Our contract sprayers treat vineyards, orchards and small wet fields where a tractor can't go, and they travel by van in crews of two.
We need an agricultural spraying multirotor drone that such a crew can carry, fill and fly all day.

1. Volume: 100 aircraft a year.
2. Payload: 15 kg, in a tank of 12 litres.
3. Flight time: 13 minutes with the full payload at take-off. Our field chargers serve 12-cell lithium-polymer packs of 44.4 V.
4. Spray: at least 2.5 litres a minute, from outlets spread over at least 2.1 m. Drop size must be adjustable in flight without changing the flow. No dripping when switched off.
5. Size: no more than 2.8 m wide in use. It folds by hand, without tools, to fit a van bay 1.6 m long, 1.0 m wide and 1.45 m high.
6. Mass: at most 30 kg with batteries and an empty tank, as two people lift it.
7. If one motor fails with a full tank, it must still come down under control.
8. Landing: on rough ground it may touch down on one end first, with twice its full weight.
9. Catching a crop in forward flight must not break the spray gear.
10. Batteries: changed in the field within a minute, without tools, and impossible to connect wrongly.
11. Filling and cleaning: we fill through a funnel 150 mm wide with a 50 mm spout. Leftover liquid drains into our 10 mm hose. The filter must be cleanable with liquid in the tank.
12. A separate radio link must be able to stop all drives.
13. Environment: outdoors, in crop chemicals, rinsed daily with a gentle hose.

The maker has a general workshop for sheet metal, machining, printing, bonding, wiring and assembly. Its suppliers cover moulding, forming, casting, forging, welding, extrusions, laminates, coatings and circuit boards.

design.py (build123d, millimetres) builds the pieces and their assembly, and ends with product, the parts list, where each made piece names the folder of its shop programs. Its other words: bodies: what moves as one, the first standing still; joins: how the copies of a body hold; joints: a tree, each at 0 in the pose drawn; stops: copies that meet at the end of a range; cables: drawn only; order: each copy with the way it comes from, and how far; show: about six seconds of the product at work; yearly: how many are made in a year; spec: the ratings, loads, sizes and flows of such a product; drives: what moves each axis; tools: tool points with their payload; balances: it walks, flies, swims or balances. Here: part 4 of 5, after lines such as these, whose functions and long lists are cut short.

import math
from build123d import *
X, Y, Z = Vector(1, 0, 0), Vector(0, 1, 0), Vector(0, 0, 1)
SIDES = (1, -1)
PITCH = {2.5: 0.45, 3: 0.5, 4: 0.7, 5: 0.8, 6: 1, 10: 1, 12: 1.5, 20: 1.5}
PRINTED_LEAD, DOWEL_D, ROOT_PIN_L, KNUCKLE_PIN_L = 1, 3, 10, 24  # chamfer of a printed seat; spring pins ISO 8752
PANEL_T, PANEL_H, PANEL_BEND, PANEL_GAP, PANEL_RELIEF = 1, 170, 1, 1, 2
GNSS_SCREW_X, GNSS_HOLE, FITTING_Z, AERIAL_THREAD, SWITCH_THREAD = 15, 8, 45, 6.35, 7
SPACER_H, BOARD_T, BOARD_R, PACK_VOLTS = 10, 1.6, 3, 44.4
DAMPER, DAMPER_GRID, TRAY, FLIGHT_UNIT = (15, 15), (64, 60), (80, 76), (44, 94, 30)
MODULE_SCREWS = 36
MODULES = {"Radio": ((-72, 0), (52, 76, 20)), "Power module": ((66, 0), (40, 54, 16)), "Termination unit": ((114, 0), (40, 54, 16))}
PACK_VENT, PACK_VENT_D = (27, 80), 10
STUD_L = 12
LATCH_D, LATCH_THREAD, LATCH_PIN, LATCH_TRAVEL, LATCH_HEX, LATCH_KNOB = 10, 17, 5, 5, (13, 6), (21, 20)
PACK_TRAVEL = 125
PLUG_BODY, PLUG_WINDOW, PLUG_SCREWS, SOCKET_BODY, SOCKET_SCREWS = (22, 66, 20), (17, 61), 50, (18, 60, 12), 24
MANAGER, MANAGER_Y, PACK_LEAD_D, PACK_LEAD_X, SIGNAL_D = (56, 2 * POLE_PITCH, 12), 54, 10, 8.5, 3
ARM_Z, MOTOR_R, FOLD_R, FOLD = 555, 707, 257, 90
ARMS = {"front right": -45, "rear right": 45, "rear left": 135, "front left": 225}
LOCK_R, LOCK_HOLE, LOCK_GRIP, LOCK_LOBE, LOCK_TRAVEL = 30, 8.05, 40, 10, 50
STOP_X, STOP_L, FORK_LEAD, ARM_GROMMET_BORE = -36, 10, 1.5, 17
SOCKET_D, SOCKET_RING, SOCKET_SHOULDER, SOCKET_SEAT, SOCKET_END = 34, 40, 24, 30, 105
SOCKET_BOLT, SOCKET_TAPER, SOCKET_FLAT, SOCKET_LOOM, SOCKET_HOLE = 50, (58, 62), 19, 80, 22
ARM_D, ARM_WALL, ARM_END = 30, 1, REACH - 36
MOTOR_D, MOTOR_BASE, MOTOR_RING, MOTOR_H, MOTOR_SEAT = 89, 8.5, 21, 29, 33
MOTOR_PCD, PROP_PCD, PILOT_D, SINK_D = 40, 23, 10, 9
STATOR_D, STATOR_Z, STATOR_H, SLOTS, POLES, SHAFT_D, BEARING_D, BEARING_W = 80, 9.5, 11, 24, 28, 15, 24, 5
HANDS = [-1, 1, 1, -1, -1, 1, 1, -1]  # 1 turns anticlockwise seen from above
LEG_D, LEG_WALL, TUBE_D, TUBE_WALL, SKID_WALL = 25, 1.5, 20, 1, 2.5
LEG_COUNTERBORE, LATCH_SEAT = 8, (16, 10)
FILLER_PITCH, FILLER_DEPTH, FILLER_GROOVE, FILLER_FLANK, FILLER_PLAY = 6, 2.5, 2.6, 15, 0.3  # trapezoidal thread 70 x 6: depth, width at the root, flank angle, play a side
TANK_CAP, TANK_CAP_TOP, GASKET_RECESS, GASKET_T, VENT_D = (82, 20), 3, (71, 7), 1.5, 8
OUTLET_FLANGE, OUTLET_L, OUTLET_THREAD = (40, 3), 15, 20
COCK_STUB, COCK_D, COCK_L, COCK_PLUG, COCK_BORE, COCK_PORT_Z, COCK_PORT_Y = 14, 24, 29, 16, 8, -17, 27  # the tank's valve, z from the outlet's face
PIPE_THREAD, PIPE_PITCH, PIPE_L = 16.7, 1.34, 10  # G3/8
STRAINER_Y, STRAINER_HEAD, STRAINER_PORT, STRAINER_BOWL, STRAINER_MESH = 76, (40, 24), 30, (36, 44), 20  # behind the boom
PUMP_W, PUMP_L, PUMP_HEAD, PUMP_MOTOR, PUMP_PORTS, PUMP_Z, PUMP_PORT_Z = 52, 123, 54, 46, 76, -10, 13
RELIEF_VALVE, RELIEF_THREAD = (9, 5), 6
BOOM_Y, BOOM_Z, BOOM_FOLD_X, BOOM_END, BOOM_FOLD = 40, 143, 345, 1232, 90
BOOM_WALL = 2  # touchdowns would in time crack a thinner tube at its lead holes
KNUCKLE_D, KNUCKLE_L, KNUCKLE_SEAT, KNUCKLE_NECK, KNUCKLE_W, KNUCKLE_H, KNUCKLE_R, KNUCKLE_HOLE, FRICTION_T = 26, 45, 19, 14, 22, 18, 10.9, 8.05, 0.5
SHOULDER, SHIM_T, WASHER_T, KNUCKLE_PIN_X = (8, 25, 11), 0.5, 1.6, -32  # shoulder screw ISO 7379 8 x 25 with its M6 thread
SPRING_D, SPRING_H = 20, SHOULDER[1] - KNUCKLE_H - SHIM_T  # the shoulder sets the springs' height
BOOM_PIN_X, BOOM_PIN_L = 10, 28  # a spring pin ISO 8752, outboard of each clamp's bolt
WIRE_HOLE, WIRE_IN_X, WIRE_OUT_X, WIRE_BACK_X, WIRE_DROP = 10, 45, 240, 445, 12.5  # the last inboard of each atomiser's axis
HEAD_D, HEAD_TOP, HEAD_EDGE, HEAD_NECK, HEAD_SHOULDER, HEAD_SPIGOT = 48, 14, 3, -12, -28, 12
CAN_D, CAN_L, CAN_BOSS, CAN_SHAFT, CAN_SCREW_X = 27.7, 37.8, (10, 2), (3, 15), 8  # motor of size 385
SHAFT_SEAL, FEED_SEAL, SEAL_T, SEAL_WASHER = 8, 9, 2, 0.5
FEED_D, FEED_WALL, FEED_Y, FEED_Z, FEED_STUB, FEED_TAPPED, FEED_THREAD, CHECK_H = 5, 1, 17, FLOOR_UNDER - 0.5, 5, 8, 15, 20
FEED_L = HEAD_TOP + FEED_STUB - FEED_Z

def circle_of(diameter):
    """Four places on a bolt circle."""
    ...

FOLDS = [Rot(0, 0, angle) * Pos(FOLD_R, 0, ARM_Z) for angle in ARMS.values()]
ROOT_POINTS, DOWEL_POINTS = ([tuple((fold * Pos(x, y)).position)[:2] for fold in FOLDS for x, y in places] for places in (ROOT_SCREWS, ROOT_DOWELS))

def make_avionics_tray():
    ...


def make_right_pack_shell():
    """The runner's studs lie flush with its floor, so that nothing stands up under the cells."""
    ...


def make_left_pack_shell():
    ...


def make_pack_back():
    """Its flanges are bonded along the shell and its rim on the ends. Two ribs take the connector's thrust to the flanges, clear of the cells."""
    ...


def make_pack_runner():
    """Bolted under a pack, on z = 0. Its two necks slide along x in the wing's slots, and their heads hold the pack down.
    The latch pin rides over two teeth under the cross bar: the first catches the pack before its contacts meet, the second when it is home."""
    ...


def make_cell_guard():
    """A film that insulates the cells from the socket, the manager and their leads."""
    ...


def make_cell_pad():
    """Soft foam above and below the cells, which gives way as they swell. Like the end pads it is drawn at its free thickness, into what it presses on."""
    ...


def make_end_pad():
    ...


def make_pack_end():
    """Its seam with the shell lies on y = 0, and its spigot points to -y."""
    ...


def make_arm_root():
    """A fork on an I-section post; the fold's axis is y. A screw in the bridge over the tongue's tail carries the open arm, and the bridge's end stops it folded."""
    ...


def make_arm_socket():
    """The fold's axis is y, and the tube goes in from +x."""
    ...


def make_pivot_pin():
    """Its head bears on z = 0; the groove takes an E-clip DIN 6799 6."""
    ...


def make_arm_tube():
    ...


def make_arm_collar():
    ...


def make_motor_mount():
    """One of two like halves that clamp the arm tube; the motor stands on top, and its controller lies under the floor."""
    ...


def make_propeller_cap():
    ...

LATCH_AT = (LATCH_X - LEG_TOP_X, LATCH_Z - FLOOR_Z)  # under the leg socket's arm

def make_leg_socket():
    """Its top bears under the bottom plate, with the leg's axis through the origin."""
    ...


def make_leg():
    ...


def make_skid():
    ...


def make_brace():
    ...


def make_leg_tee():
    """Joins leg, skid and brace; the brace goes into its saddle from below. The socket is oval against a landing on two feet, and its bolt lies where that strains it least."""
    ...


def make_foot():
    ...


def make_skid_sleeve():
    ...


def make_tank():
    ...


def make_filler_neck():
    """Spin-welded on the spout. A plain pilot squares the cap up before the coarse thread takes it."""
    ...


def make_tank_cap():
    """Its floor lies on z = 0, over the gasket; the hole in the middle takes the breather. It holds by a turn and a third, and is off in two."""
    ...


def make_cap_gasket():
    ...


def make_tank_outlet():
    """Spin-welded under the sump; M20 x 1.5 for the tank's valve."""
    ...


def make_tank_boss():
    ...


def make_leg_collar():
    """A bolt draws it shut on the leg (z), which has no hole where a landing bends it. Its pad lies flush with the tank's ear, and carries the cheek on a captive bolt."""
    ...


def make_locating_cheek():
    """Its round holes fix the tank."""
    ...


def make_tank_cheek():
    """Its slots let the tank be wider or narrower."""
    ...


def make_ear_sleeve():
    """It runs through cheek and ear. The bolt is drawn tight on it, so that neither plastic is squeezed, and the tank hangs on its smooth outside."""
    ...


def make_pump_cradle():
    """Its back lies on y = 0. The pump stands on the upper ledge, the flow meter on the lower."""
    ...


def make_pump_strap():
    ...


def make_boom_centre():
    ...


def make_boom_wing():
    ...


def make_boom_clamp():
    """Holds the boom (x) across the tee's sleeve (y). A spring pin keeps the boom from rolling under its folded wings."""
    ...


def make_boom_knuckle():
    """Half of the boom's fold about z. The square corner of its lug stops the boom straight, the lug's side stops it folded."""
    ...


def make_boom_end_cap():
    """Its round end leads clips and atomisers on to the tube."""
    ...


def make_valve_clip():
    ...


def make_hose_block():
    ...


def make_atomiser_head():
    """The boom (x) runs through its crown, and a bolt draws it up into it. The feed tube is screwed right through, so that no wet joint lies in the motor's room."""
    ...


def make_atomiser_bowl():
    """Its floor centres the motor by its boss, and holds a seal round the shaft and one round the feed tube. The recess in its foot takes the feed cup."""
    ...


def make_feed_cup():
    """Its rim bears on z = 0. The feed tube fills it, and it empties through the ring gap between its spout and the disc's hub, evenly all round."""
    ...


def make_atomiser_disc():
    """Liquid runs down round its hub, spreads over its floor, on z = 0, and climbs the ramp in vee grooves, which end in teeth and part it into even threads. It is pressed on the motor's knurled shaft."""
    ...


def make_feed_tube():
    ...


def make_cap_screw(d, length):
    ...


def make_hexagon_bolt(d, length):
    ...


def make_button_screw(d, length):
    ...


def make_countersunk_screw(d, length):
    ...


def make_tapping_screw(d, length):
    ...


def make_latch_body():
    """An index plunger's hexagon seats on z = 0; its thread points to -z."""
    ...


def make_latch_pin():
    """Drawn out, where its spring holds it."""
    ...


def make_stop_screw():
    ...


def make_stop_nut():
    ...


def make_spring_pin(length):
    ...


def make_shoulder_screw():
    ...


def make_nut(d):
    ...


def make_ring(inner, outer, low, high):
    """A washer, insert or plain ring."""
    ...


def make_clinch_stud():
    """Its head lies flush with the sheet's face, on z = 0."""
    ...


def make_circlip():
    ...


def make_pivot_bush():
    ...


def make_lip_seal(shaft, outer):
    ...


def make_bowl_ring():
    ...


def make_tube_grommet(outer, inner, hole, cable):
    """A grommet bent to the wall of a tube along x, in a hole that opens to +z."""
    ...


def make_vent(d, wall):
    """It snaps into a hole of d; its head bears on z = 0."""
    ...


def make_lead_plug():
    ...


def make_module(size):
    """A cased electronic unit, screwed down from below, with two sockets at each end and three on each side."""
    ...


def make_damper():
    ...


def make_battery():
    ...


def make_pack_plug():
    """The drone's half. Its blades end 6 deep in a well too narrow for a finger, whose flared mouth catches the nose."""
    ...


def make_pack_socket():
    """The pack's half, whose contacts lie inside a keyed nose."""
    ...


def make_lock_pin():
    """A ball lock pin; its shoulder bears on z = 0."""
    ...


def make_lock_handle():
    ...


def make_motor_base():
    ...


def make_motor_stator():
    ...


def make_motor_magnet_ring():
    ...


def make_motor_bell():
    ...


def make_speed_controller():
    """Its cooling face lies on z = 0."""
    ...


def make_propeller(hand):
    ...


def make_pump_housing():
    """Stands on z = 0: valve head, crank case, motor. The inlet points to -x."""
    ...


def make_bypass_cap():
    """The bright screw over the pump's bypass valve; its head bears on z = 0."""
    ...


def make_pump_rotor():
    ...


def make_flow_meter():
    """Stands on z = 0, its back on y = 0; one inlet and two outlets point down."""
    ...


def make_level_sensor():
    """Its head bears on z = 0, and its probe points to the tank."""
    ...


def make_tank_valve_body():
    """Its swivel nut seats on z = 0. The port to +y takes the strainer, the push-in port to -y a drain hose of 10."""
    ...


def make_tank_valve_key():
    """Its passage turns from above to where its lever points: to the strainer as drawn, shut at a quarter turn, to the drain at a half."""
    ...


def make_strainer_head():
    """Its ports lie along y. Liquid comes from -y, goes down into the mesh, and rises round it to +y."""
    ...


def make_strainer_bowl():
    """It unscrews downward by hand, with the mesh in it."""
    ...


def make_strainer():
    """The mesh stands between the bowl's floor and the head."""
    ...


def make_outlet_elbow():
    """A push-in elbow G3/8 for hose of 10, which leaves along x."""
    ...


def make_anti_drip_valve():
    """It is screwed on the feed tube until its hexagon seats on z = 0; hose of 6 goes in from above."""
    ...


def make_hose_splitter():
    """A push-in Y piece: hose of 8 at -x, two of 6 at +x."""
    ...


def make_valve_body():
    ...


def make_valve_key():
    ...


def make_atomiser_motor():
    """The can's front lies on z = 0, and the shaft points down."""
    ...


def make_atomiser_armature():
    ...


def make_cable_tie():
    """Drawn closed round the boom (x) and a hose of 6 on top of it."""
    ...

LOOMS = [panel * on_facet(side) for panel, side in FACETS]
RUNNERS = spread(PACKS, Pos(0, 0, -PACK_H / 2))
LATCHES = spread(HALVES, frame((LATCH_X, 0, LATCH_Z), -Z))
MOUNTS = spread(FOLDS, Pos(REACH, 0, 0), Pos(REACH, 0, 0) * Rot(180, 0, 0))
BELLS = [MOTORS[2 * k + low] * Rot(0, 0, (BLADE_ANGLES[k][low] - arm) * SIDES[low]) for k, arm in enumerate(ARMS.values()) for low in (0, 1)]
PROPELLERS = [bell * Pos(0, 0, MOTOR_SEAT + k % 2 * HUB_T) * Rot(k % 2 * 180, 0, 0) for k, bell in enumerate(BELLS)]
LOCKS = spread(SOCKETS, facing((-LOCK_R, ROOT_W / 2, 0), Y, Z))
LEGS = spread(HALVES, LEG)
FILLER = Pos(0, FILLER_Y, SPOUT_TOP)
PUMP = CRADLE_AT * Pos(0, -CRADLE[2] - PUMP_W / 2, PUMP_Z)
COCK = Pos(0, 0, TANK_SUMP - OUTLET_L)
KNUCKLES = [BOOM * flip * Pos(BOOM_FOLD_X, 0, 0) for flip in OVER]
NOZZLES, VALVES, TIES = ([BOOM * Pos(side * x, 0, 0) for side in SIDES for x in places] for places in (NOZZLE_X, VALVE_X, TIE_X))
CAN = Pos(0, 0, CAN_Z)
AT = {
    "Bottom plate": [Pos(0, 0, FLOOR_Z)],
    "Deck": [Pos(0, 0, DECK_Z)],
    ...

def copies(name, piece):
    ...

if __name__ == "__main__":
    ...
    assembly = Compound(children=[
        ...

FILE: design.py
        *copies("Board screw", make_button_screw(3, 6)),  # Board screw
        *copies("Avionics tray", make_avionics_tray()),  # Avionics tray
        *copies("Rubber damper", make_damper()),  # Rubber damper
        *copies("Damper screw, thread lock", make_button_screw(4, 6)),  # Damper screw, thread lock
        *copies("Flight controller", make_module(FLIGHT_UNIT)),  # Flight controller
        *copies("Radio", make_module(MODULES["Radio"][1])),  # Radio
        *copies("Power module", make_module(MODULES["Power module"][1])),  # Power module
        *copies("Termination unit", make_module(MODULES["Termination unit"][1])),  # Termination unit
        *copies("Module screw", make_button_screw(3, 6)),  # Module screw
        *copies("Pack plug", make_pack_plug()),  # Pack plug
        *copies("Pack plug screw, thread lock", make_button_screw(3, 6)),  # Pack plug screw, thread lock
        *copies("Right pack shell", make_right_pack_shell()),  # Right pack shell
        *copies("Left pack shell", make_left_pack_shell()),  # Left pack shell
        *copies("Pack back", make_pack_back()),  # Pack back
        *copies("Pack end", make_pack_end()),  # Pack end
        *copies("Battery", make_battery()),  # Battery
        *copies("Cell guard", make_cell_guard()),  # Cell guard
        *copies("Cell pad", make_cell_pad()),  # Cell pad
        *copies("End pad", make_end_pad()),  # End pad
        *copies("Pack socket", make_pack_socket()),  # Pack socket
        *copies("Pack socket screw, thread lock", make_button_screw(3, 6)),  # Pack socket screw, thread lock
        *copies("Battery manager", make_module(MANAGER)),  # Battery manager
        *copies("Manager screw, thread lock", make_button_screw(3, 6)),  # Manager screw, thread lock
        *copies("Pack vent", make_vent(PACK_VENT_D, PANEL_T)),  # Pack vent
        *copies("Pack runner", make_pack_runner()),  # Pack runner
        *copies("Runner stud", make_clinch_stud()),  # Runner stud
        *copies("Runner nut", make_nut(3)),  # Runner nut
        *copies("Latch body", make_latch_body()),  # Latch body
        *copies("Latch pin", make_latch_pin()),  # Latch pin
        *copies("Arm root", make_arm_root()),  # Arm root
        *copies("Root pin", make_spring_pin(ROOT_PIN_L)),  # Root pin
        *copies("Stop screw", make_stop_screw()),  # Stop screw
        *copies("Stop nut", make_stop_nut()),  # Stop nut
        *copies("Pivot pin", make_pivot_pin()),  # Pivot pin
        *copies("Pivot clip", make_circlip()),  # Pivot clip
        *copies("Lock pin", make_lock_pin()),  # Lock pin
        *copies("Lock handle", make_lock_handle()),  # Lock handle
        *copies("Arm socket", make_arm_socket()),  # Arm socket
        *copies("Pivot bush", make_pivot_bush()),  # Pivot bush
        *copies("Arm tube", make_arm_tube()),  # Arm tube
        *copies("Arm grommet", make_tube_grommet(SOCKET_D, ARM_D - 2 * ARM_WALL, SOCKET_HOLE, ARM_GROMMET_BORE)),  # Arm grommet
        *copies("Socket bolt", make_cap_screw(5, 45)),  # Socket bolt
        *copies("Socket nut", make_nut(5)),  # Socket nut
        *copies("Arm collar", make_arm_collar()),  # Arm collar
        *copies("Motor mount", make_motor_mount()),  # Motor mount
        *copies("Clamp screw", make_cap_screw(4, 16)),  # Clamp screw
        *copies("Lug screw", make_cap_screw(4, 12)),  # Lug screw
        *copies("Peg screw", make_button_screw(4, 6)),  # Peg screw

        *copies("Speed controller", make_speed_controller()),  # Speed controller
        *copies("Controller screw", make_button_screw(3, 6)),  # Controller screw
        *copies("Motor screw, thread lock", make_countersunk_screw(4, 10)),  # Motor screw, thread lock
        *copies("Motor base", make_motor_base()),  # Motor base
        *copies("Motor stator", make_motor_stator()),  # Motor stator
        *copies("Motor bearing", make_ring(SHAFT_D, BEARING_D, 0, BEARING_W)),  # Motor bearing
        *copies("Motor bell", make_motor_bell()),  # Motor bell
        *copies("Motor magnet ring", make_motor_magnet_ring()),  # Motor magnet ring
        *copies("Anticlockwise propeller", make_propeller(1)),  # Anticlockwise propeller
        *copies("Clockwise propeller", make_propeller(-1)),  # Clockwise propeller
        *copies("Propeller cap", make_propeller_cap()),  # Propeller cap
        *copies("Propeller screw, thread lock", make_cap_screw(3, 18)),  # Propeller screw, thread lock
        *copies("Leg socket", make_leg_socket()),  # Leg socket
        *copies("Leg socket screw", make_cap_screw(4, 14)),  # Leg socket screw
        *copies("Leg", make_leg()),  # Leg
        *copies("Leg tee", make_leg_tee()),  # Leg tee
        *copies("Skid", make_skid()),  # Skid
        *copies("Brace", make_brace()),  # Brace
        *copies("Front foot", make_foot()),  # Front foot
        *copies("Rear foot", make_foot()),  # Rear foot
        *copies("Skid sleeve", make_skid_sleeve()),  # Skid sleeve
        *copies("Leg bolt", make_cap_screw(4, 40)),  # Leg bolt
        *copies("Tee bolt", make_cap_screw(4, 40)),  # Tee bolt
        *copies("Bracket bolt", make_hexagon_bolt(4, 16)),  # Bracket bolt
        *copies("Collar bolt", make_cap_screw(4, 25)),  # Collar bolt
        *copies("Brace bolt", make_cap_screw(4, 35)),  # Brace bolt
        *copies("Skid bolt", make_cap_screw(4, 35)),  # Skid bolt
        *copies("Saddle bolt", make_cap_screw(4, 45)),  # Saddle bolt
        *copies("Boom bolt", make_cap_screw(4, 35)),  # Boom bolt
        *copies("Foot bolt", make_cap_screw(4, 40)),  # Foot bolt
        *copies("Rest bolt", make_cap_screw(4, 20)),  # Rest bolt
        *copies("Leg nut", make_nut(4)),  # Leg nut
        *copies("Tee nut", make_nut(4)),  # Tee nut
        *copies("Bracket nut", make_nut(4)),  # Bracket nut
        *copies("Collar nut", make_nut(4)),  # Collar nut
        *copies("Brace nut", make_nut(4)),  # Brace nut
        *copies("Skid nut", make_nut(4)),  # Skid nut
        *copies("Saddle nut", make_nut(4)),  # Saddle nut
        *copies("Boom nut", make_nut(4)),  # Boom nut
        *copies("Foot nut", make_nut(4)),  # Foot nut
        *copies("Rest nut", make_nut(4)),  # Rest nut
        *copies("Tank", make_tank()),  # Tank
        *copies("Leg collar", make_leg_collar()),  # Leg collar
        *copies("Locating cheek", make_locating_cheek()),  # Locating cheek
        *copies("Tank cheek", make_tank_cheek()),  # Tank cheek
        *copies("Ear sleeve", make_ear_sleeve()),  # Ear sleeve
        *copies("Cheek washer", make_ring(6.4, 18, 0, WASHER_T)),  # Cheek washer
        *copies("Ear washer", make_ring(6.4, 18, 0, WASHER_T)),  # Ear washer
        *copies("Tank bolt", make_cap_screw(6, 60)),  # Tank bolt
        *copies("Tank nut", make_nut(6)),  # Tank nut
        *copies("Filler neck", make_filler_neck()),  # Filler neck
        *copies("Cap gasket", make_cap_gasket()),  # Cap gasket
        *copies("Tank cap", make_tank_cap()),  # Tank cap
        *copies("Cap breather", make_vent(VENT_D, TANK_CAP_TOP)),  # Cap breather
        *copies("Tank outlet", make_tank_outlet()),  # Tank outlet
        *copies("Tank valve body", make_tank_valve_body()),  # Tank valve body
        *copies("Tank valve key", make_tank_valve_key()),  # Tank valve key
        *copies("Strainer head", make_strainer_head()),  # Strainer head
        *copies("Strainer bowl", make_strainer_bowl()),  # Strainer bowl
        *copies("Strainer", make_strainer()),  # Strainer
        *copies("Outlet elbow", make_outlet_elbow()),  # Outlet elbow
        *copies("Tank boss", make_tank_boss()),  # Tank boss
        *copies("Pump cradle", make_pump_cradle()),  # Pump cradle
        *copies("Cradle screw", make_tapping_screw(3.5, 13)),  # Cradle screw
        *copies("Pump housing", make_pump_housing()),  # Pump housing
        *copies("Pump rotor", make_pump_rotor()),  # Pump rotor
        *copies("Bypass cap", make_bypass_cap()),  # Bypass cap
        *copies("Flow meter", make_flow_meter()),  # Flow meter
        *copies("Pump strap", make_pump_strap()),  # Pump strap
        *copies("Strap screw", make_tapping_screw(2.9, 16)),  # Strap screw
        *copies("Level sensor", make_level_sensor()),  # Level sensor
        *copies("Sensor screw", make_tapping_screw(2.9, 16)),  # Sensor screw
        *copies("Boom centre", make_boom_centre()),  # Boom centre
        *copies("Boom clamp", make_boom_clamp()),  # Boom clamp
        *copies("Boom pin", make_spring_pin(BOOM_PIN_L)),  # Boom pin
        *copies("Hose block", make_hose_block()),  # Hose block
        *copies("Hose splitter", make_hose_splitter()),  # Hose splitter
        *copies("Boom knuckle", make_boom_knuckle()),  # Boom knuckle
        *copies("Knuckle pin", make_spring_pin(KNUCKLE_PIN_L)),  # Knuckle pin
        *copies("Friction washer", make_ring(8.4, 20, -FRICTION_T / 2, FRICTION_T / 2)),  # Friction washer
        *copies("Knuckle shim", make_ring(8.2, SPRING_D, 0, SHIM_T)),  # Knuckle shim
        *copies("Knuckle disc springs", make_ring(8.2, SPRING_D, 0, SPRING_H)),  # Knuckle disc springs
        *copies("Knuckle bolt", make_shoulder_screw()),  # Knuckle bolt
        *copies("Knuckle washer", make_ring(6.4, 12, 0, WASHER_T)),  # Knuckle washer
        *copies("Knuckle nut", make_nut(6)),  # Knuckle nut
        *copies("Boom wing", make_boom_wing()),  # Boom wing
        *copies("Boom grommet", make_tube_grommet(TUBE_D, TUBE_D - 2 * BOOM_WALL, WIRE_HOLE, 8)),  # Boom grommet
        *copies("Boom lead plug", make_lead_plug()),  # Boom lead plug
        *copies("Boom end cap", make_boom_end_cap()),  # Boom end cap
        *copies("Valve clip", make_valve_clip()),  # Valve clip
        *copies("Valve body", make_valve_body()),  # Valve body
        *copies("Valve key", make_valve_key()),  # Valve key
        *copies("Clip screw", make_tapping_screw(2.9, 16)),  # Clip screw
        *copies("Cable tie", make_cable_tie()),  # Cable tie
        *copies("Atomiser head", make_atomiser_head()),  # Atomiser head
        *copies("Head bolt", make_button_screw(4, 30)),  # Head bolt
        *copies("Head nut", make_nut(4)),  # Head nut
        *copies("Bowl ring", make_bowl_ring()),  # Bowl ring
        *copies("Atomiser bowl", make_atomiser_bowl()),  # Atomiser bowl
        *copies("Bowl washer", make_ring(3.2, 7, 0, SEAL_WASHER)),  # Bowl washer
        *copies("Bowl screw", make_tapping_screw(2.9, 9.5)),  # Bowl screw
        *copies("Shaft seal", make_lip_seal(CAN_SHAFT[0], SHAFT_SEAL)),  # Shaft seal
        *copies("Feed seal", make_lip_seal(FEED_D, FEED_SEAL)),  # Feed seal
        *copies("Atomiser motor", make_atomiser_motor()),  # Atomiser motor
        *copies("Atomiser armature", make_atomiser_armature()),  # Atomiser armature
        *copies("Atomiser motor washer", make_ring(2.7, 6, 0, SEAL_WASHER)),  # Atomiser motor washer
        *copies("Atomiser motor screw", make_cap_screw(2.5, 8)),  # Atomiser motor screw
        *copies("Feed cup", make_feed_cup()),  # Feed cup
        *copies("Atomiser disc", make_atomiser_disc()),  # Atomiser disc
        *copies("Anti-drip valve", make_anti_drip_valve()),  # Anti-drip valve
        *copies("Feed tube", make_feed_tube()),  # Feed tube
    ])


# ---------------------------------------------------------------- the product

def every(*names):
    return [f"{name}-{k + 1}" for name in names for k in range(len(AT[name]))]


def share(k, of, *names):
    """The copies that fall to the k-th of so many like assemblies."""
    return [copy for name in names for copy in every(name)[k * len(AT[name]) // of:(k + 1) * len(AT[name]) // of]]


def place_of(copy):
    name, _, number = copy.rpartition("-")
    return AT[name][int(number) - 1]


def xyz(vector):
    return [round(v, 4) for v in Vector(vector)]


def point(place, *at):
    return xyz((place * Pos(*at)).position)


def heading(place, way=Z):
    return xyz((place * Pos(way)).position - place.position)


def put(names, way=None, travel=30, **words):
    return {"put": names, **({"from": xyz(way), "travel": travel} if way is not None else {}), **words}


def fit(names, travel=25, way=Z):
    """Steps that bring each copy in along its own axis; those that come from one side share a step."""
    sides = {}
    for copy in names:
        sides.setdefault(tuple(heading(place_of(copy), way)), []).append(copy)
    return [put(group, side, travel) for side, group in sides.items()]


def bolted(name, k=0, of=1, travel=80):
    return fit(share(k, of, name + " bolt"), travel) + fit(share(k, of, name + " nut"), 14)


def group(name, steps, way=None, travel=60, **words):
    return [{"group": name, "steps": steps}, put(["@" + name], way, travel, **words)]


def joined(firsts, seconds, how):
    """Each of the firsts is joined to its share of the seconds."""
    return [[first, seconds[k * len(seconds) // len(firsts)], how] for k, first in enumerate(firsts)]


def thread(d, start, end, male=False, pitch=None):
    return {"male": male, "d": d, "pitch": pitch or PITCH[d], "from": xyz(start), "to": xyz(end)}


def made(material, finish, *names, **words):
    return {name: {"folder": name.lower().replace(" ", "_"), "material": material, "finish": finish, **words} for name in names}


def bought(what, material, finish, grams, *threads, **words):
    return {"bought": what, "material": material, "finish": finish, "grams": grams, **({"threads": list(threads)} if threads else {}), **words}


# Screws in metal threads go in with medium thread lock; those through the cover have a nylon patch instead, and bolts have nylon-insert nuts.
# A bead of sealant closes the panels' seam with the bottom plate, and the boom's seat in each atomiser's head.
FASTENERS = {
    "ISO4762 M4x8": ["Plate screw, thread lock", "Deck screw, thread lock"],
    "ISO4762 M5x45": ["Socket bolt"],
    "ISO4762 M4x16": ["Clamp screw"],
    "ISO4762 M4x14": ["Leg socket screw"],
    "ISO4762 M4x20": ["Rest bolt"],
    "ISO4762 M4x12": ["Lug screw"],
    "ISO4762 M3x18": ["Propeller screw, thread lock"],
    "ISO4762 M4x40": ["Leg bolt", "Tee bolt", "Foot bolt"],
    "ISO4017 M4x16": ["Bracket bolt"],
    "ISO4762 M4x25": ["Collar bolt"],
    "ISO4762 M4x35": ["Brace bolt", "Skid bolt", "Boom bolt"],
    "ISO4762 M4x45": ["Saddle bolt"],
    "ISO4762 M6x60": ["Tank bolt"],
    "ISO4762 M2.5x8": ["Atomiser motor screw"],
    "ISO7380 M3x8": ["Panel screw, thread lock"],
    "ISO7380 M3x6": ["Loom plate screw, thread lock", "Cover screw", "Antenna screw", "Spacer screw, thread lock", "Board screw", "Module screw", "Pack plug screw, thread lock", "Pack socket screw, thread lock",
                     "Manager screw, thread lock", "Controller screw"],
    "ISO7380 M4x6": ["Damper screw, thread lock", "Peg screw"],
    "ISO7380 M4x30": ["Head bolt"],
    "ISO4026 M5x10": ["Stop screw"],
    "ISO4035 M5": ["Stop nut"],
    "TAPPING 3.5x13": ["Cradle screw"],
    "TAPPING 2.9x16": ["Strap screw", "Sensor screw", "Clip screw"],
    "TAPPING 2.9x9.5": ["Bowl screw"],
    "ISO7040 M5": ["Socket nut"],
    "ISO10511 M4": ["Leg nut", "Tee nut", "Bracket nut", "Collar nut", "Brace nut", "Skid nut", "Boom nut", "Saddle nut", "Foot nut", "Rest nut", "Head nut"],
    "ISO10511 M3": ["Runner nut"],
    "ISO7040 M6": ["Tank nut", "Knuckle nut"],
    "ISO7089 M6": ["Knuckle washer"],
    "ISO10642 M4x10": ["Motor screw, thread lock"],
}
BLACK_SCREWS = ("Panel screw, thread lock", "Cover screw", "Tank bolt", "Propeller screw, thread lock", "Knuckle nut", "Socket bolt", "Socket nut", "Clamp screw", "Peg screw", "Brace bolt", "Tee bolt", "Skid bolt")
MOTOR = "sensorless brushless outrunner motor 8011, 100 KV, 48 V 60 A, for 29 inch propellers"
PUMP_UNIT = "brushless motor 48 V 60 W with controller and diaphragm pump head, 5 L/min, 3.5 bar, bypass valve that opens at 4 bar, IP67"
CAN_MOTOR = "small brushed DC motor 385, 24 V, 9500 rpm, with knurled stainless shaft of 3 and suppression capacitors"
LOCK_UNIT = "quick-release pin 8 x 40 with two locking balls and an orange grip, stainless, 28 kN in double shear"
LATCH_UNIT = "index plunger M10x1, pin 5, travel 5, no rest position"
COCK_UNIT = "three-way plug valve with L port, PP with FKM seals, 6 bar: swivel inlet M20 x 1.5 with sealing ring, outlets G3/8 and push-in 10 mm"
STRAINER_UNIT = "in-line strainer G3/8, male swivel to female, 50 mesh, with a clear screw-off bowl and FKM seals"
VALVE_UNIT = "push-in mini plug valve for 6 mm hose, acetal, 10 bar"
MODULE_THREADS = [thread(3, (0, side * MODULE_SCREWS / 2, 0), (0, side * MODULE_SCREWS / 2, 6)) for side in SIDES]
ALLOY, BLACK, WHITE = "aluminium 6061-T6", "black anodised", "white plastic"

PIECES = {
    **made("aluminium 7075-T6", BLACK, "Bottom plate", "Deck", "Avionics tray"),
    **made("aluminium 5052-H32", "#262626 paint", "End panel", "Side panel", "Right pack shell", "Left pack shell"),
    **made("aluminium 5052-H32", "#555555 paint", "Loom plate"),
    **made(ALLOY, BLACK, "Frame post", "Arm root", "Arm socket", "Motor mount", "Propeller cap", "Boom knuckle"),
    **made(ALLOY, BLACK, "Leg socket", threads=[thread(LATCH_D, (LATCH_AT[0], 0, LATCH_AT[1]), (LATCH_AT[0], 0, LATCH_AT[1] + LATCH_SEAT[1]))]),
    **made("aluminium 7075-T6", BLACK, "Arm tube", "Leg", "Skid", "Boom centre", "Boom wing"),
    **made(ALLOY, BLACK, "Brace"),
    **made(ALLOY, "aluminium", "Arm collar", "Ear sleeve"),
    **made("stainless steel 420", "stainless steel", "Pivot pin"),
    **made("stainless steel 316", "stainless steel", "Feed tube", threads=[thread(FEED_D, (FEED_L, 0, 0), (FEED_L - FEED_THREAD, 0, 0), True)]),
    **made("ASA", "#242424 plastic", "Cover", "Pack end"),
    **made("PA12", "#242424 plastic", "Leg tee", "Pack back", "Pack runner"),
    **made("PA6-GF30", "#b81e28 plastic", "Front foot", folder="foot"),
    **made("PA6-GF30", "#242424 plastic", "Rear foot", folder="foot"),
    **made("PA12", WHITE, "Skid sleeve", "Leg collar", "Pump cradle", "Pump strap", "Boom clamp", "Hose block", "Valve clip", "Boom end cap"),
    **made("HDPE", "#ecebe4 plastic", "Tank", "Tank boss"),
    **made("HDPE", WHITE, "Filler neck", "Tank outlet"),
    **made("HDPE", "black plastic", "Tank cap"),
    **made("rubber EPDM", "black rubber", "Cap gasket"),
    **made("PET", WHITE, "Cell guard"),
    **made("foam", "black rubber", "Cell pad", "End pad"),
    **made("acetal (POM)", WHITE, "Atomiser bowl", "Feed cup", "Locating cheek", "Tank cheek"),
    **made("acetal (POM)", WHITE, "Atomiser head", threads=[thread(FEED_D, (0, FEED_Y, HEAD_TOP), (0, FEED_Y, HEAD_TOP - FEED_TAPPED))]),
    **made("acetal (POM)", "black plastic", "Atomiser disc"),
    **made("FR4", "green", "Power board", "Spray board"),
    **{name: {"bought": size, "material": "stainless steel A2", "finish": "blackened steel" if name in BLACK_SCREWS else "stainless steel"} for size, names in FASTENERS.items() for name in names},
    "Clinch nut": {"bought": "CLINCH M3", "material": "stainless steel A2"},
    "Runner stud": {"bought": f"STUD M3x{STUD_L}", "material": "stainless steel A2"},
    "Cover standoff": {"bought": "STANDOFF M3x3", "material": "stainless steel A2"},
    "Pivot clip": {"bought": "DIN6799 6", "material": "stainless steel A2"},
    "Bowl ring": {"bought": "ORING 60x1.5", "material": "rubber FKM", "finish": "black rubber"},
    "Bowl washer": {"bought": "NYLON M3", "finish": WHITE},
    "Atomiser motor washer": {"bought": "NYLON M2.5", "finish": WHITE},
    **{name: bought("large washer ISO7093 M6, 18 x 1.6, stainless", "stainless steel A2", "stainless steel", 2.8) for name in ("Cheek washer", "Ear washer")},
    "Root pin": bought("slotted spring pin ISO 8752 3 x 10, stainless", "stainless spring steel 301", "stainless steel", 0.33, flexible=True),
    "Knuckle pin": bought("slotted spring pin ISO 8752 3 x 24, stainless", "stainless spring steel 301", "stainless steel", 0.8, flexible=True),
    "Boom pin": bought("slotted spring pin ISO 8752 3 x 28, stainless", "stainless spring steel 301", "stainless steel", 0.95, flexible=True),
    "Knuckle bolt": bought("shoulder screw 8 x 25, M6, ISO 7379, stainless", "stainless steel", "blackened steel", 17, thread(6, (0, 0, -SHOULDER[1] - 2.6), (0, 0, -SHOULDER[1] - SHOULDER[2]), True)),
    # The nut is drawn tight on the shoulder, which presses these springs from 7.65 to 6.5 high: 2400 N, and the fold holds 8 N m. The stack is drawn as one ring
    "Knuckle disc springs": bought("six disc springs 20 x 8.2 x 1, stainless, three nested pairs in series", "stainless spring steel 301", "stainless steel", 12),
    "Knuckle shim": bought("shim washer 8.2 x 20 x 0.5, hard stainless", "stainless spring steel 301", "stainless steel", 1),
    "Cable gland": {"bought": "GLAND M12", "finish": "black plastic"},
    "Fitting nut": bought("gland lock nut M12 x 1.5, nylon", "PA6", "black plastic", 1.2, thread(12, (0, 0, 0), (0, 0, 6))),
    "Aerial nut": bought("SMA bulkhead nut 1/4-36", "stainless steel", "stainless steel", 0.4, thread(AERIAL_THREAD, (0, 0, 0), (0, 0, 2), pitch=0.7)),
    "Switch nut": bought("panel nut M7 x 0.75", "stainless steel", "stainless steel", 0.7, thread(SWITCH_THREAD, (0, 0, 0), (0, 0, 2), pitch=0.75)),
    "Latch body": bought(LATCH_UNIT, "zinc steel", "zinc steel", 10, thread(LATCH_D, (0, 0, -1), (0, 0, -LATCH_THREAD), True)),
    "Latch pin": bought(LATCH_UNIT, "steel pin, blackened, with a pa6 knob", "black", 10),  # its spring pushes with 5 to 14 N; it bears 250 N across, 6 times a pack's weight
    "Board spacer": bought("hexagon standoff M3 x 10, female-female, aluminium", "aluminium", "aluminium", 0.5, thread(3, (0, 0, 0), (0, 0, SPACER_H))),
    "Friction washer": bought("friction washer 8.4 x 20 x 0.5, resin-bonded lining", "phenolic laminate", "black plastic", 0.2),
    "Pivot bush": bought("flanged composite bush 8 x 10 x 7.5, flange 15", "mild steel strip with sintered bronze and PTFE lining", "tin-plated steel", 2.3),
    "Grommet": bought("rubber grommet for a 16 mm hole, 16 x 12, 1 mm panel, EPDM", "rubber EPDM", "black rubber", 0.9, flexible=True),
    "Arm grommet": bought("rubber grommet for a 22 mm hole, 22 x 17, 3 mm panel, EPDM", "rubber EPDM", "black rubber", 2.4, flexible=True),
    "Boom grommet": bought("rubber grommet for a 10 mm hole, 10 x 8, 2 mm panel, EPDM", "rubber EPDM", "black rubber", 0.65, flexible=True),
    "Pack vent": bought("snap-in membrane vent for a 10 mm hole, IP67", "rubber EPDM", "black rubber", 0.5, flexible=True),
    "Cap breather": bought("snap-in one-way breather valve for an 8 mm hole, lets air in at 10 mbar and nothing out", "rubber EPDM", "black rubber", 0.5, flexible=True),
    "Root seal": bought("self-adhesive sponge strip 4 x 2, EPDM", "foam EPDM", "black rubber", 0.15, flexible=True),
    "Cover gasket": bought("self-adhesive sponge strip 6 x 2.5, EPDM", "foam EPDM", "black rubber", 3, flexible=True),
    "Corner tape": bought("self-adhesive butyl sealing tape 18 x 0.8", "rubber", "black rubber", 1.3, flexible=True),
    "Shaft seal": bought("rotary lip seal 3 x 8 x 2, FKM", "rubber FKM", "black rubber", 0.15),
    "Feed seal": bought("lip seal 5 x 9 x 2, FKM", "rubber FKM", "black rubber", 0.15),
    "Cable tie": bought("cable tie 4.8 x 160, nylon, UV-stabilised", "PA66", WHITE, 0.6, flexible=True),
    "Rubber damper": bought("hollow silicone buffer mount 15 x 15 M4, two tapped holes, 0.5 N/mm", "silicone with steel plates", "black rubber", 5, thread(4, (0, 0, 0), (0, 0, 5)), thread(4, (0, 0, DAMPER[1]), (0, 0, DAMPER[1] - 5))),
    "Lock pin": bought(LOCK_UNIT, "stainless steel 304", "stainless steel", 24),
    "Lock handle": bought(LOCK_UNIT, "PA6", "#f0a028 plastic", 9),
    "Motor base": bought(MOTOR, "aluminium 7075", "aluminium", 70, *(thread(4, (*at, 0), (*at, 7)) for at in circle_of(MOTOR_PCD))),
    "Motor stator": bought(MOTOR, "copper on silicon steel", "copper", 175),
    "Motor bearing": bought(MOTOR, "bearing steel", "steel", 7),
    "Motor bell": bought(MOTOR, "aluminium 7075", "aluminium", 70, *(thread(3, (*at, MOTOR_SEAT), (*at, MOTOR_SEAT - 8)) for at in circle_of(PROP_PCD))),
    "Motor magnet ring": bought(MOTOR, "steel with neodymium magnets", "black paint", 86),
    "Speed controller": bought("potted sensorless brushless speed controller 12S 60 A, opto-isolated PWM input", "aluminium and resin", BLACK, 74),
    "Anticlockwise propeller": bought("carbon propeller 29 x 9.5, anticlockwise", "carbon fibre", "#383838 plastic", 105),
    "Clockwise propeller": bought("carbon propeller 29 x 9.5, clockwise", "carbon fibre", "#383838 plastic", 105),
    "Battery": bought("lithium-polymer battery 12S 44.4 V 16 Ah, 15 C, with balance lead and thermistor", "lithium-polymer cells", "#30507a plastic", 3650),
    # It balances the cells, reports them over CAN, and stays off beside a pack whose voltage differs by more than 0.5 V
    "Battery manager": bought("potted battery protection and management board 12S, with balancer, precharge and 200 A switch", "aluminium and resin", BLACK, 80, *MODULE_THREADS),
    **{f"Pack {half}": bought(f"keyed blind-mate panel {half}, 200 A, two shrouded floating blades and four signal poles", "PA66 and copper", "#e0a820 plastic", grams,
                              *(thread(3, (side * screws / 2, 0, 0), (side * screws / 2, 0, -6)) for side in SIDES)) for half, screws, grams in (("plug", PLUG_SCREWS, 38), ("socket", SOCKET_SCREWS, 36))},
    "Flight controller": bought("flight controller 5 V 3 W with three inertial sensors and barometer, for an outside compass", "aluminium and ABS", "#404850 plastic", 75, *MODULE_THREADS),
    "Radio": bought("telemetry and control radio 2.4 GHz, 5 V 4 W", "aluminium and ABS", "black plastic", 70, *MODULE_THREADS),
    "Power module": bought("power module 60 V to 5 V 5 A, two independent regulators", "aluminium and ABS", "black plastic", 40, *MODULE_THREADS),
    "Termination unit": bought("flight termination receiver 868 MHz, 5 V 1 W, with its own back-up supply and a relay that switches off both packs", "ABS", "#a02020 plastic", 35, *MODULE_THREADS),
    # The compass lies up here, 235 above the packs' terminals, where their leads give under 2 microtesla in hover; the flight controller takes that off by the current that the managers report
    "Satellite antenna": bought("GNSS antenna with receiver and three-axis compass, CAN, 5 V 0.5 W", "ASA", "#303030 plastic", 50, *(thread(3, (side * GNSS_SCREW_X, 0, 0), (side * GNSS_SCREW_X, 0, 6)) for side in SIDES)),
    "Radio aerial": bought("folding whip aerial 2.4 GHz on an SMA bulkhead", "TPU and brass", "black plastic", 18, thread(AERIAL_THREAD, (0, 0, 0), (0, 0, -8), True, 0.7)),
    "Termination aerial": bought("folding whip aerial 868 MHz on an SMA bulkhead", "TPU and brass", "black plastic", 18, thread(AERIAL_THREAD, (0, 0, 0), (0, 0, -8), True, 0.7)),
    "Arming switch": bought("sealed latching panel push button, 24 V 1 A", "brass and PA66", "red plastic", 5, thread(SWITCH_THREAD, (0, 0, 0), (0, 0, -7), True, 0.75)),
    "Spray kit plug": bought("sealed circular connector M12, 5 poles, 4 A, with its angled plug", "PA66 and brass", "#2878b4 plastic", 20, thread(12, (0, 0, 0), (0, 0, -10), True)),
    "Pump plug": bought("sealed circular connector M12, B-coded, 4 poles, 250 V 4 A, with its angled plug", "PA66 and brass", "black plastic", 20, thread(12, (0, 0, 0), (0, 0, -10), True)),
    "Boom lead plug": bought("sealed in-line connector M8, 4 poles, 30 V 3 A, both halves", "PA66 and brass", "black plastic", 8),
    "Status lamp": bought("LED signal lamp 12 V 0.5 W, M12, IP67", "PC", "#f2eae6 plastic", 18, thread(12, (0, 0, 0), (0, 0, -10), True)),
    "Pump housing": bought(PUMP_UNIT, "PP and aluminium", "black plastic", 280, thread(RELIEF_THREAD, (0, -PUMP_W / 2, PUMP_PORT_Z), (0, RELIEF_VALVE[1] - PUMP_W / 2, PUMP_PORT_Z))),
    "Pump rotor": bought(PUMP_UNIT, "steel", "steel", 108),
    "Bypass cap": bought(PUMP_UNIT, "stainless steel 316", "stainless steel", 3, thread(RELIEF_THREAD, (0, 0, 0), (0, 0, -RELIEF_VALVE[1]), True)),
    "Flow meter": bought("two-channel turbine flow meter 5 V, 0.3 to 6 L/min, push-in 8 mm", "acetal", "black plastic", 75),
    "Level sensor": bought("capacitive level sensor 5 V, reads through the wall", "PBT", "black plastic", 10),  # it switches at 6 litres; the flow meter tells when the tank is empty
    "Tank valve body": bought(COCK_UNIT, "PP", "#e2e0d8 plastic", 20, thread(OUTLET_THREAD, (0, 0, 0), (0, 0, COCK_STUB), True),
                              thread(PIPE_THREAD, (0, COCK_PORT_Y, COCK_PORT_Z), (0, COCK_PORT_Y - PIPE_L - 2, COCK_PORT_Z), pitch=PIPE_PITCH)),
    "Tank valve key": bought(COCK_UNIT, "PP", "#cfc9b4 plastic", 5),
    "Strainer head": bought(STRAINER_UNIT, "PP", "#e2e0d8 plastic", 28, thread(PIPE_THREAD, (0, COCK_PORT_Y - STRAINER_Y, 0), (0, COCK_PORT_Y - STRAINER_Y - PIPE_L, 0), True, PIPE_PITCH),
                            thread(PIPE_THREAD, (0, STRAINER_PORT, 0), (0, STRAINER_PORT - PIPE_L - 1, 0), pitch=PIPE_PITCH)),
    "Strainer bowl": bought(STRAINER_UNIT, "PP", "clear", 11),
    "Strainer": bought(STRAINER_UNIT, "stainless steel 316", "stainless steel", 6),
    "Outlet elbow": bought("swivel push-in elbow G3/8 for 10 mm hose, with sealing ring", "acetal", "#e2e0d8 plastic", 10, thread(PIPE_THREAD, (0, 0, 0), (0, 0, 1 - PIPE_L), True, PIPE_PITCH)),
    # Each passes 0.75 litres a minute at 3.5 bar, however long its hose, and keeps the tank from draining when the pump stops
    "Anti-drip valve": bought("push-in check valve, female M5, for 6 mm hose, opens at 0.7 bar, with orifice 1.0 and sealing ring", "acetal", "#e2e0d8 plastic", 2.5, thread(FEED_D, (0, 0, 0), (0, 0, FEED_STUB + 1))),
    "Hose splitter": bought("push-in Y piece, 8 mm to two 6 mm", "acetal", "#e2e0d8 plastic", 12),
    "Valve body": bought(VALVE_UNIT, "acetal", "#cfc9b4 plastic", 7),
    "Valve key": bought(VALVE_UNIT, "acetal", "#b8b098 plastic", 2),
    "Atomiser motor": bought(CAN_MOTOR, "steel", "zinc steel", 48, *(thread(2.5, (side * CAN_SCREW_X, 0, 0), (side * CAN_SCREW_X, 0, 3)) for side in SIDES)),
    "Atomiser armature": bought(CAN_MOTOR, "steel and copper", "steel", 27),
}

ROTORS = [f"{arm} {level} rotor" for arm in ARMS for level in ("upper", "lower")]
BLADES = [f"{'Anticlockwise' if hand > 0 else 'Clockwise'} propeller-{HANDS[:k + 1].count(hand)}" for k, hand in enumerate(HANDS)]
WINGS, SHELLS = ("right", "left"), every("Right pack shell", "Left pack shell")
STATIONS = [f"{wing} {station}" for wing in WINGS for station in ("inner", "outer")]
WING_TIES = [share(k, 2, "Cable tie")[1:] for k in range(2)]

BODIES = {
    "frame": ["Bottom plate-1"],
    **{f"{arm} arm": share(k, 4, "Arm socket", "Pivot bush", "Arm tube", "Arm grommet", "Socket bolt", "Socket nut", "Arm collar", "Motor mount", "Clamp screw", "Lug screw", "Peg screw", "Speed controller",
                           "Controller screw", "Motor screw, thread lock", "Motor base", "Motor stator", "Motor bearing") for k, arm in enumerate(ARMS)},
    **{f"{arm} pin": share(k, 4, "Lock pin", "Lock handle") for k, arm in enumerate(ARMS)},
    **{rotor: share(k, 8, "Motor bell", "Motor magnet ring", "Propeller cap", "Propeller screw, thread lock") + [BLADES[k]] for k, rotor in enumerate(ROTORS)},
    **{f"{wing} boom": [f"Boom knuckle-{2 * k + 2}", f"Knuckle pin-{2 * k + 2}", *share(k, 4, "Clip screw"), *WING_TIES[k], *share(k, 2, "Boom grommet")[2:],
                        *share(k, 2, "Boom wing", "Boom end cap", "Valve clip", "Valve body", "Atomiser head", "Head bolt", "Head nut", "Bowl ring", "Atomiser bowl", "Bowl washer", "Bowl screw",
                               "Shaft seal", "Feed seal", "Atomiser motor", "Atomiser motor washer", "Atomiser motor screw", "Feed cup", "Feed tube", "Anti-drip valve")] for k, wing in enumerate(WINGS)},
    **{f"{station} disc": share(k, 4, "Atomiser armature", "Atomiser disc") for k, station in enumerate(STATIONS)},
    **{f"{station} key": share(k, 4, "Valve key") for k, station in enumerate(STATIONS)},
    **{f"{wing} pack": [SHELLS[k], *share(k, 2, "Pack back", "Pack end", "Battery", "Cell guard", "Cell pad", "End pad", "Pack socket", "Pack socket screw, thread lock", "Battery manager",
                                          "Manager screw, thread lock", "Pack vent", "Pack runner", "Runner stud", "Runner nut")] for k, wing in enumerate(WINGS)},
    **{f"{wing} latch pin": share(k, 2, "Latch pin") for k, wing in enumerate(WINGS)},
    "tank key": ["Tank valve key-1"],
    "pump shaft": ["Pump rotor-1"],
    "cap": ["Tank cap-1", "Cap gasket-1", "Cap breather-1"],
}


def hinge(name, on, moves, place, way=Z, **words):
    return {"name": name, "type": "hinge", "on": on, "moves": moves, "at": xyz(place.position), "axis": heading(place, way), **words}


JOINTS = [
    *[hinge(f"{arm} lock", "frame", f"{arm} pin", LOCKS[k], type="slide", range=[0, LOCK_TRAVEL], comes_out=True) for k, arm in enumerate(ARMS)],
    *[hinge(f"{arm} fold", "frame", f"{arm} arm", FOLDS[k], -Y, range=[0, FOLD], after={f"{arm} lock": LOCK_TRAVEL}, holds_by=share(k, 4, "Lock pin", "Arm socket")) for k, arm in enumerate(ARMS)],
    *[hinge(rotor, f"{list(ARMS)[k // 2]} arm", rotor, Pos(PROPELLERS[k].position), Z * HANDS[k]) for k, rotor in enumerate(ROTORS)],
    *[hinge(f"{wing} boom fold", "frame", f"{wing} boom", KNUCKLES[k], range=[0, BOOM_FOLD], holds_by=[f"Friction washer-{k + 1}", f"Boom knuckle-{2 * k + 2}"]) for k, wing in enumerate(WINGS)],
    *[hinge(f"{station} atomiser", f"{WINGS[k // 2]} boom", f"{station} disc", NOZZLES[k] * CAN) for k, station in enumerate(STATIONS)],
    *[hinge(f"{station} valve", f"{WINGS[k // 2]} boom", f"{station} key", AT["Valve key"][k], -Z, range=[0, 90], holds_by=share(k, 4, "Valve key", "Valve body")) for k, station in enumerate(STATIONS)],
    *[hinge(f"{wing} latch", "frame", f"{wing} latch pin", LATCHES[k], type="slide", range=[0, LATCH_TRAVEL], holds_by=share(k, 2, "Latch pin", "Latch body")) for k, wing in enumerate(WINGS)],
    *[hinge(f"{wing} pack slide", "frame", f"{wing} pack", RUNNERS[k], X, type="slide", range=[0, PACK_TRAVEL], comes_out=True, after={f"{wing} latch": LATCH_TRAVEL},
            holds_by=share(k, 2, "Latch pin", "Pack runner")) for k, wing in enumerate(WINGS)],
    hinge("tank valve", "frame", "tank key", COCK * Pos(0, 0, COCK_PORT_Z), range=[0, 180], holds_by=["Tank valve key-1", "Tank valve body-1"]),
    hinge("pump", "frame", "pump shaft", PUMP * Pos(0, 0, PUMP_HEAD)),
    hinge("filler cap", "frame", "cap", AT["Tank cap"][0], type="screw", pitch=FILLER_PITCH, range=[0, 360 * 2.5], comes_out=True),
]

JOINS = [
    *joined(every("Clinch nut"), [f"End panel-{k}" for k in (1, 2, 2, 1)], "press"),
    *joined(every("Cover standoff"), every("End panel", "Side panel"), "press"),
    *joined(every("Grommet"), every("Loom plate"), "snap"),
    *joined(every("Root pin"), every("Arm root"), "press"),
    *joined(every("Root seal"), every("Arm root"), "glue"),
    *joined(every("Corner tape"), [f"End panel-{k}" for k in (2, 2, 1, 1)], "glue"),
    *joined(every("Cover gasket"), ["End panel-1"], "glue"),
    *joined(every("Pack end"), SHELLS, "glue"),
    *joined(every("Pack end"), every("Pack back"), "glue"),
    *joined(every("Pack back"), SHELLS, "glue"),
    *[join for name in ("Cell guard", "Cell pad", "End pad") for join in joined(every(name), every("Battery"), "glue")],
    *joined(every("Runner stud"), SHELLS, "press"),
    *joined(every("Pack vent"), SHELLS, "snap"),
    *joined(every("Pivot bush"), every("Arm socket"), "press"),
    *joined(every("Arm tube"), every("Arm socket"), "glue"),
    *joined(every("Arm collar"), every("Arm tube"), "glue"),
    *joined(every("Arm grommet"), every("Arm tube"), "snap"),
    *joined(every("Leg"), every("Leg socket"), "glue"),
    *joined(every("Leg collar"), every("Leg"), "clamp"),
    *joined(every("Skid sleeve"), every("Skid"), "clamp"),
    *joined(every("Filler neck", "Tank outlet", "Tank boss"), every("Tank"), "weld"),
    ["Cap gasket-1", "Tank cap-1", "snap"],
    ["Cap breather-1", "Tank cap-1", "snap"],
    ["Pump housing-1", "Pump strap-1", "clamp"],
    ["Flow meter-1", "Pump strap-2", "clamp"],
    *joined(every("Boom knuckle"), ["Boom centre-1", "Boom wing-1", "Boom centre-1", "Boom wing-2"], "glue"),
    *joined(every("Knuckle pin"), every("Boom knuckle"), "press"),
    *joined(every("Boom pin"), every("Boom clamp"), "press"),
    *joined(every("Boom end cap"), every("Boom wing"), "glue"),
    *joined(every("Hose block"), every("Boom centre"), "clamp"),
    *joined(every("Hose splitter"), every("Hose block"), "clamp"),
    *joined(every("Valve clip"), every("Boom wing"), "clamp"),
    *joined(every("Valve body"), every("Valve clip"), "clamp"),
    *joined(every("Boom grommet"), [f"Boom {part}" for k in (1, 2) for part in ["centre-1"] * 2 + [f"wing-{k}"] * 3], "snap"),
    *joined(every("Atomiser disc"), every("Atomiser armature"), "press"),
    *[join for name in ("Shaft seal", "Feed seal", "Feed cup") for join in joined(every(name), every("Atomiser bowl"), "press")],
    *joined(every("Cable tie"), [f"Boom {part}" for k in (1, 2) for part in ["centre-1"] + [f"wing-{k}"] * 3], "tie"),
]


def arm_steps(k):
    """An arm is built on the bench, and then pinned into its root. With the lock pin in, the stop screw is set to carry the arm, and locked."""
    out, steps = heading(FOLDS[k], X), [put(share(k, 4, "Arm socket")), *fit(share(k, 4, "Pivot bush"), 12)]
    steps += [put(share(k, 4, "Arm tube"), out, 80), *bolted("Socket", k, 4), *fit(share(k, 4, "Arm grommet"), 14)]
    steps += [put([collar], out, 330) for collar in share(k, 4, "Arm collar")]
    for m in (2 * k, 2 * k + 1):
        up = Vector(heading(MOUNTS[m]))
        steps += group(f"{ROTORS[m]} pod", [put(share(m, 8, "Motor mount")), put(share(m, 8, "Motor base", "Motor stator", "Motor bearing", "Motor bell", "Motor magnet ring"), up),
                                            *fit(share(m, 8, "Motor screw, thread lock"), 40), put(share(m, 8, "Speed controller"), -up), *fit(share(m, 8, "Controller screw"), 30)], up)
    steps += fit(share(k, 4, "Peg screw", "Clamp screw", "Lug screw"))
    return [*group(f"{list(ARMS)[k]} arm", steps, out, 80), *fit(share(k, 4, "Pivot pin"), 55), *fit(share(k, 4, "Pivot clip"), 20, -X), *fit(share(k, 4, "Lock pin", "Lock handle"), 55),
            *fit(share(k, 4, "Stop screw")), *fit(share(k, 4, "Stop nut"))]

def panel_steps(k):
    """Each panel brings its two posts, which its screws have turned to face it."""
    looms, posts, fixings = ((0, 3), (1, 2))[k], every("Frame post"), "Panel screw, thread lock"
    end = [put([f"End panel-{k + 1}"]), *fit([nut for n in looms for nut in share(n, 4, "Clinch nut")], 10), *fit([f"Cover standoff-{1 + k}"], 10, -Z),
           put(posts[2 - 2 * k:4 - 2 * k], Y * SIDES[k]), *fit(share(k, 4, fixings))]
    for n in looms:
        end += [put(share(n, 4, "Loom plate"), heading(LOOMS[n])), *fit(share(n, 4, "Loom plate screw, thread lock")), *fit(share(n, 4, "Grommet"), 12)]
    side = [put([f"Side panel-{k + 1}"]), *fit([f"Cover standoff-{3 + k}"], 10, -Z), *fit(share(k, 2, "Pack plug"), way=-Z), *fit(share(k, 2, "Pack plug screw, thread lock")),
            put(posts[4 + 4 * k:6 + 4 * k], -X * SIDES[k]), *fit(share(2 + k, 4, fixings))]
    return [*group(f"end panel {k + 1}", end, -Y * SIDES[k]), *fit(every("Plate screw, thread lock")[len(ROOT_POINTS):][2 - 2 * k:4 - 2 * k]), *group(f"side panel {k + 1}", side, X * SIDES[k]),
            put(posts[6 + 4 * k:8 + 4 * k], Z), put(share(k, 2, "Leg socket"), -Z), *fit(share(k, 2, "Leg socket screw")), *fit(share(k, 2, "Latch body", "Latch pin"))]


def pack_steps(k):
    out, (rear, front) = X * SIDES[k], share(k, 2, "Pack end")
    shell = [put([SHELLS[k]]), *fit(share(k, 2, "Runner stud"), 14, -Z), *fit(share(k, 2, "Pack vent"), 10), put(share(k, 2, "Pack runner"), -Z), *fit(share(k, 2, "Runner nut"), 14)]
    back = [put(share(k, 2, "Pack back")), put(share(k, 2, "Pack socket", "Battery manager"), out, 40), *fit(share(k, 2, "Pack socket screw, thread lock", "Manager screw, thread lock"))]
    steps = [put(share(k, 2, "Battery")), *fit(share(k, 2, "Cell guard", "Cell pad", "End pad")), put([rear], Y * SIDES[k]), put([front], -Y * SIDES[k]),
             *group(f"{WINGS[k]} pack shell", shell, out, 125), *group(f"{WINGS[k]} pack back", back, -out)]
    return group(f"{WINGS[k]} pack", steps, out, PACK_TRAVEL, aside={f"Latch pin-{k + 1}": [0, 0, -LATCH_TRAVEL]})


def leg_steps(k):
    """Each collar takes its captive bolt through the bore, and then slides on. The cheek spaces the two before they are drawn shut."""
    down, steps = -Vector(heading(LEGS[k])), [put(share(k, 2, "Leg"))]
    for n, level in ((2 * k + 1, "upper"), (2 * k, "lower")):
        steps += group(f"{WINGS[k]} {level} collar", [put(share(n, 4, "Leg collar")), put(share(n, 4, "Bracket bolt"), path=[xyz(Y * 20), xyz(down * 50)])], down, 320)
    steps += [put([every("Locating cheek", "Tank cheek")[k]], -Y), *fit(share(k, 2, "Bracket nut"), 14), *bolted("Collar", k, 2, 30), *bolted("Rest", k, 2, 30),
              put(share(k, 2, "Leg tee"), down, 90), *bolted("Tee", k, 2)]
    return group(f"{WINGS[k]} leg", steps, down, 60) + bolted("Leg", k, 2)


def wing_steps(k):
    """Half of the boom: its fittings slide on from the tip, over the end cap's round nose."""
    out, grommets = X * SIDES[k], share(k, 2, "Boom grommet")
    steps = [put(share(k, 2, "Boom wing")), put([f"Boom knuckle-{2 * k + 2}"], -out), *fit([f"Knuckle pin-{2 * k + 2}"], 30), put(share(k, 2, "Boom end cap"), out)]
    for n in (2 * k, 2 * k + 1):
        steps += [put(share(n, 4, "Valve clip"), out, 900), put(share(n, 4, "Valve body", "Valve key"), out, 45), *fit([f"Clip screw-{n + 1}"])]
        head = [put(share(n, 4, "Atomiser head")), put(share(n, 4, "Bowl ring"), -Z, 15), put(share(n, 4, "Feed tube"), -Z, 70), *fit(share(n, 4, "Anti-drip valve"))]
        bowl = [put(share(n, 4, "Atomiser bowl")), put(share(n, 4, "Shaft seal", "Feed seal"), Z, 45), put(share(n, 4, "Atomiser motor", "Atomiser armature"), Z, 60),
                *fit(share(n, 4, "Atomiser motor washer")), *fit(share(n, 4, "Atomiser motor screw")), put(share(n, 4, "Feed cup"), -Z), put(share(n, 4, "Atomiser disc"), -Z)]
        steps += [*group(f"{STATIONS[n]} head", head, out, 800), *bolted("Head", n, 4, 40), *fit([grommets[3 + n % 2]], 45),
                  *group(f"{STATIONS[n]} bowl", bowl, -Z), *fit(share(n, 4, "Bowl washer")), *fit(share(n, 4, "Bowl screw"))]
    steps += [put(WING_TIES[k], in_place="tied"), *fit([grommets[2]], 10)]
    return [*fit(share(k, 2, "Friction washer")), *group(f"{WINGS[k]} boom", steps, out, 40),
            *[step for name in ("shim", "disc springs", "bolt", "washer", "nut") for step in fit(share(k, 2, f"Knuckle {name}"), 40)]]


ORDER = [
    put(["Bottom plate-1"]), put(every("Root pin"), Z), put(every("Arm root"), Z), *fit(every("Plate screw, thread lock")[:len(ROOT_POINTS)]), *fit(every("Root seal"), 10),
    put(every("Board spacer"), Z), *fit(every("Spacer screw, thread lock")), put(every("Power board", "Spray board"), Z, 110), *fit(every("Board screw")),
    *panel_steps(0), *panel_steps(1), *fit(every("Cable gland", "Pump plug", "Spray kit plug", "Status lamp")), *fit(every("Fitting nut")),
    # The packs' leads are bolted to their terminals now; later these are reached through the deck's middle window, with the tray off
    *group("deck", [put(["Deck-1"]), put(every("Rubber damper", *MODULES), Z), *fit(share(0, 2, "Damper screw, thread lock") + every("Module screw")[2:])], Z, 100),
    *fit(every("Deck screw, thread lock")), *fit(every("Corner tape")[:2], 10, -Y), *fit(every("Corner tape")[2:], 10, -Y),
    *group("tray", [put(["Avionics tray-1"]), put(["Flight controller-1"], Z), *fit(every("Module screw")[:2])], Z, 80), *fit(share(1, 2, "Damper screw, thread lock")),
    *leg_steps(0), *leg_steps(1), put(["Brace-1"], -Z), *bolted("Brace"),
    *group("boom centre", [put(["Boom centre-1"]), *[step for k, side in enumerate(SIDES) for step in (
        put(share(k, 2, "Hose block"), X * side, 260), put(share(k, 2, "Hose splitter"), X * side, 70), *fit([f"Clip screw-{5 + k}"]), put(share(k, 2, "Cable tie")[:1], in_place="tied"),
        put(share(k, 2, "Boom clamp"), X * side, 80), *fit(share(k, 2, "Boom pin"), 30),
        put([f"Boom knuckle-{2 * k + 1}"], X * side), *fit([f"Knuckle pin-{2 * k + 1}"], 30), *fit(share(k, 2, "Boom grommet")[:2], 10))],
                           *bolted("Boom")], Y, 80),
    put(every("Skid"), -Y, 450), *bolted("Skid"), *bolted("Saddle"), put(every("Skid sleeve"), -Y, 200), *fit(every("Clip screw")[6:]),
    put(every("Front foot"), -Y, 40), put(every("Rear foot"), Y, 40), *bolted("Foot"),
    *wing_steps(0), *wing_steps(1),
    # The four bosses are hot-plate welded in one go, with the cradle as their jig
    *group("tank", [put(["Tank-1"]), put(["Filler neck-1"], Z), put(["Tank outlet-1"], -Z),
                    put(["Tank valve body-1", "Tank valve key-1"], -Z), put(every("Strainer head", "Strainer bowl", "Strainer"), Y, 20), *fit(["Outlet elbow-1"], 15),
                    *group("cradle", [put(["Pump cradle-1"]), put(every("Tank boss"), Y), *fit(every("Cradle screw"))], -Y), *fit(["Level sensor-1"]), *fit(["Sensor screw-1"]),
                    put(every("Pump housing", "Pump rotor", "Bypass cap"), -Y, 70), put(["Flow meter-1"], -Y, 70), put(every("Pump strap"), -Y), *fit(every("Strap screw"))], Y, 400),
    put(every("Ear sleeve"), -Y, 60), *fit(every("Cheek washer", "Ear washer")), *bolted("Tank"), put(every("Boom lead plug"), -Y),
    *[step for k in range(4) for step in arm_steps(k)],
    put(["Cover gasket-1"], Z, 20),
    *group("cover", [put(["Cover-1"]), put(["Satellite antenna-1"], Z), *fit(every("Antenna screw")), *fit(every("Radio aerial", "Termination aerial", "Arming switch")),
                     *fit(every("Aerial nut", "Switch nut"))], Z, 130),
    *fit(every("Cover screw")),
    *[step for k in range(8) for step in (put([BLADES[k]], heading(BELLS[k])), *fit(share(k, 8, "Propeller cap")), *fit(share(k, 8, "Propeller screw, thread lock")))],
    *group("filler cap", [put(["Tank cap-1"]), put(["Cap gasket-1"], -Z), put(["Cap breather-1"], Z, 10)], Z, 20, lead=FILLER_PITCH, at=xyz(FILLER.position)),
    *pack_steps(0), *pack_steps(1),
]
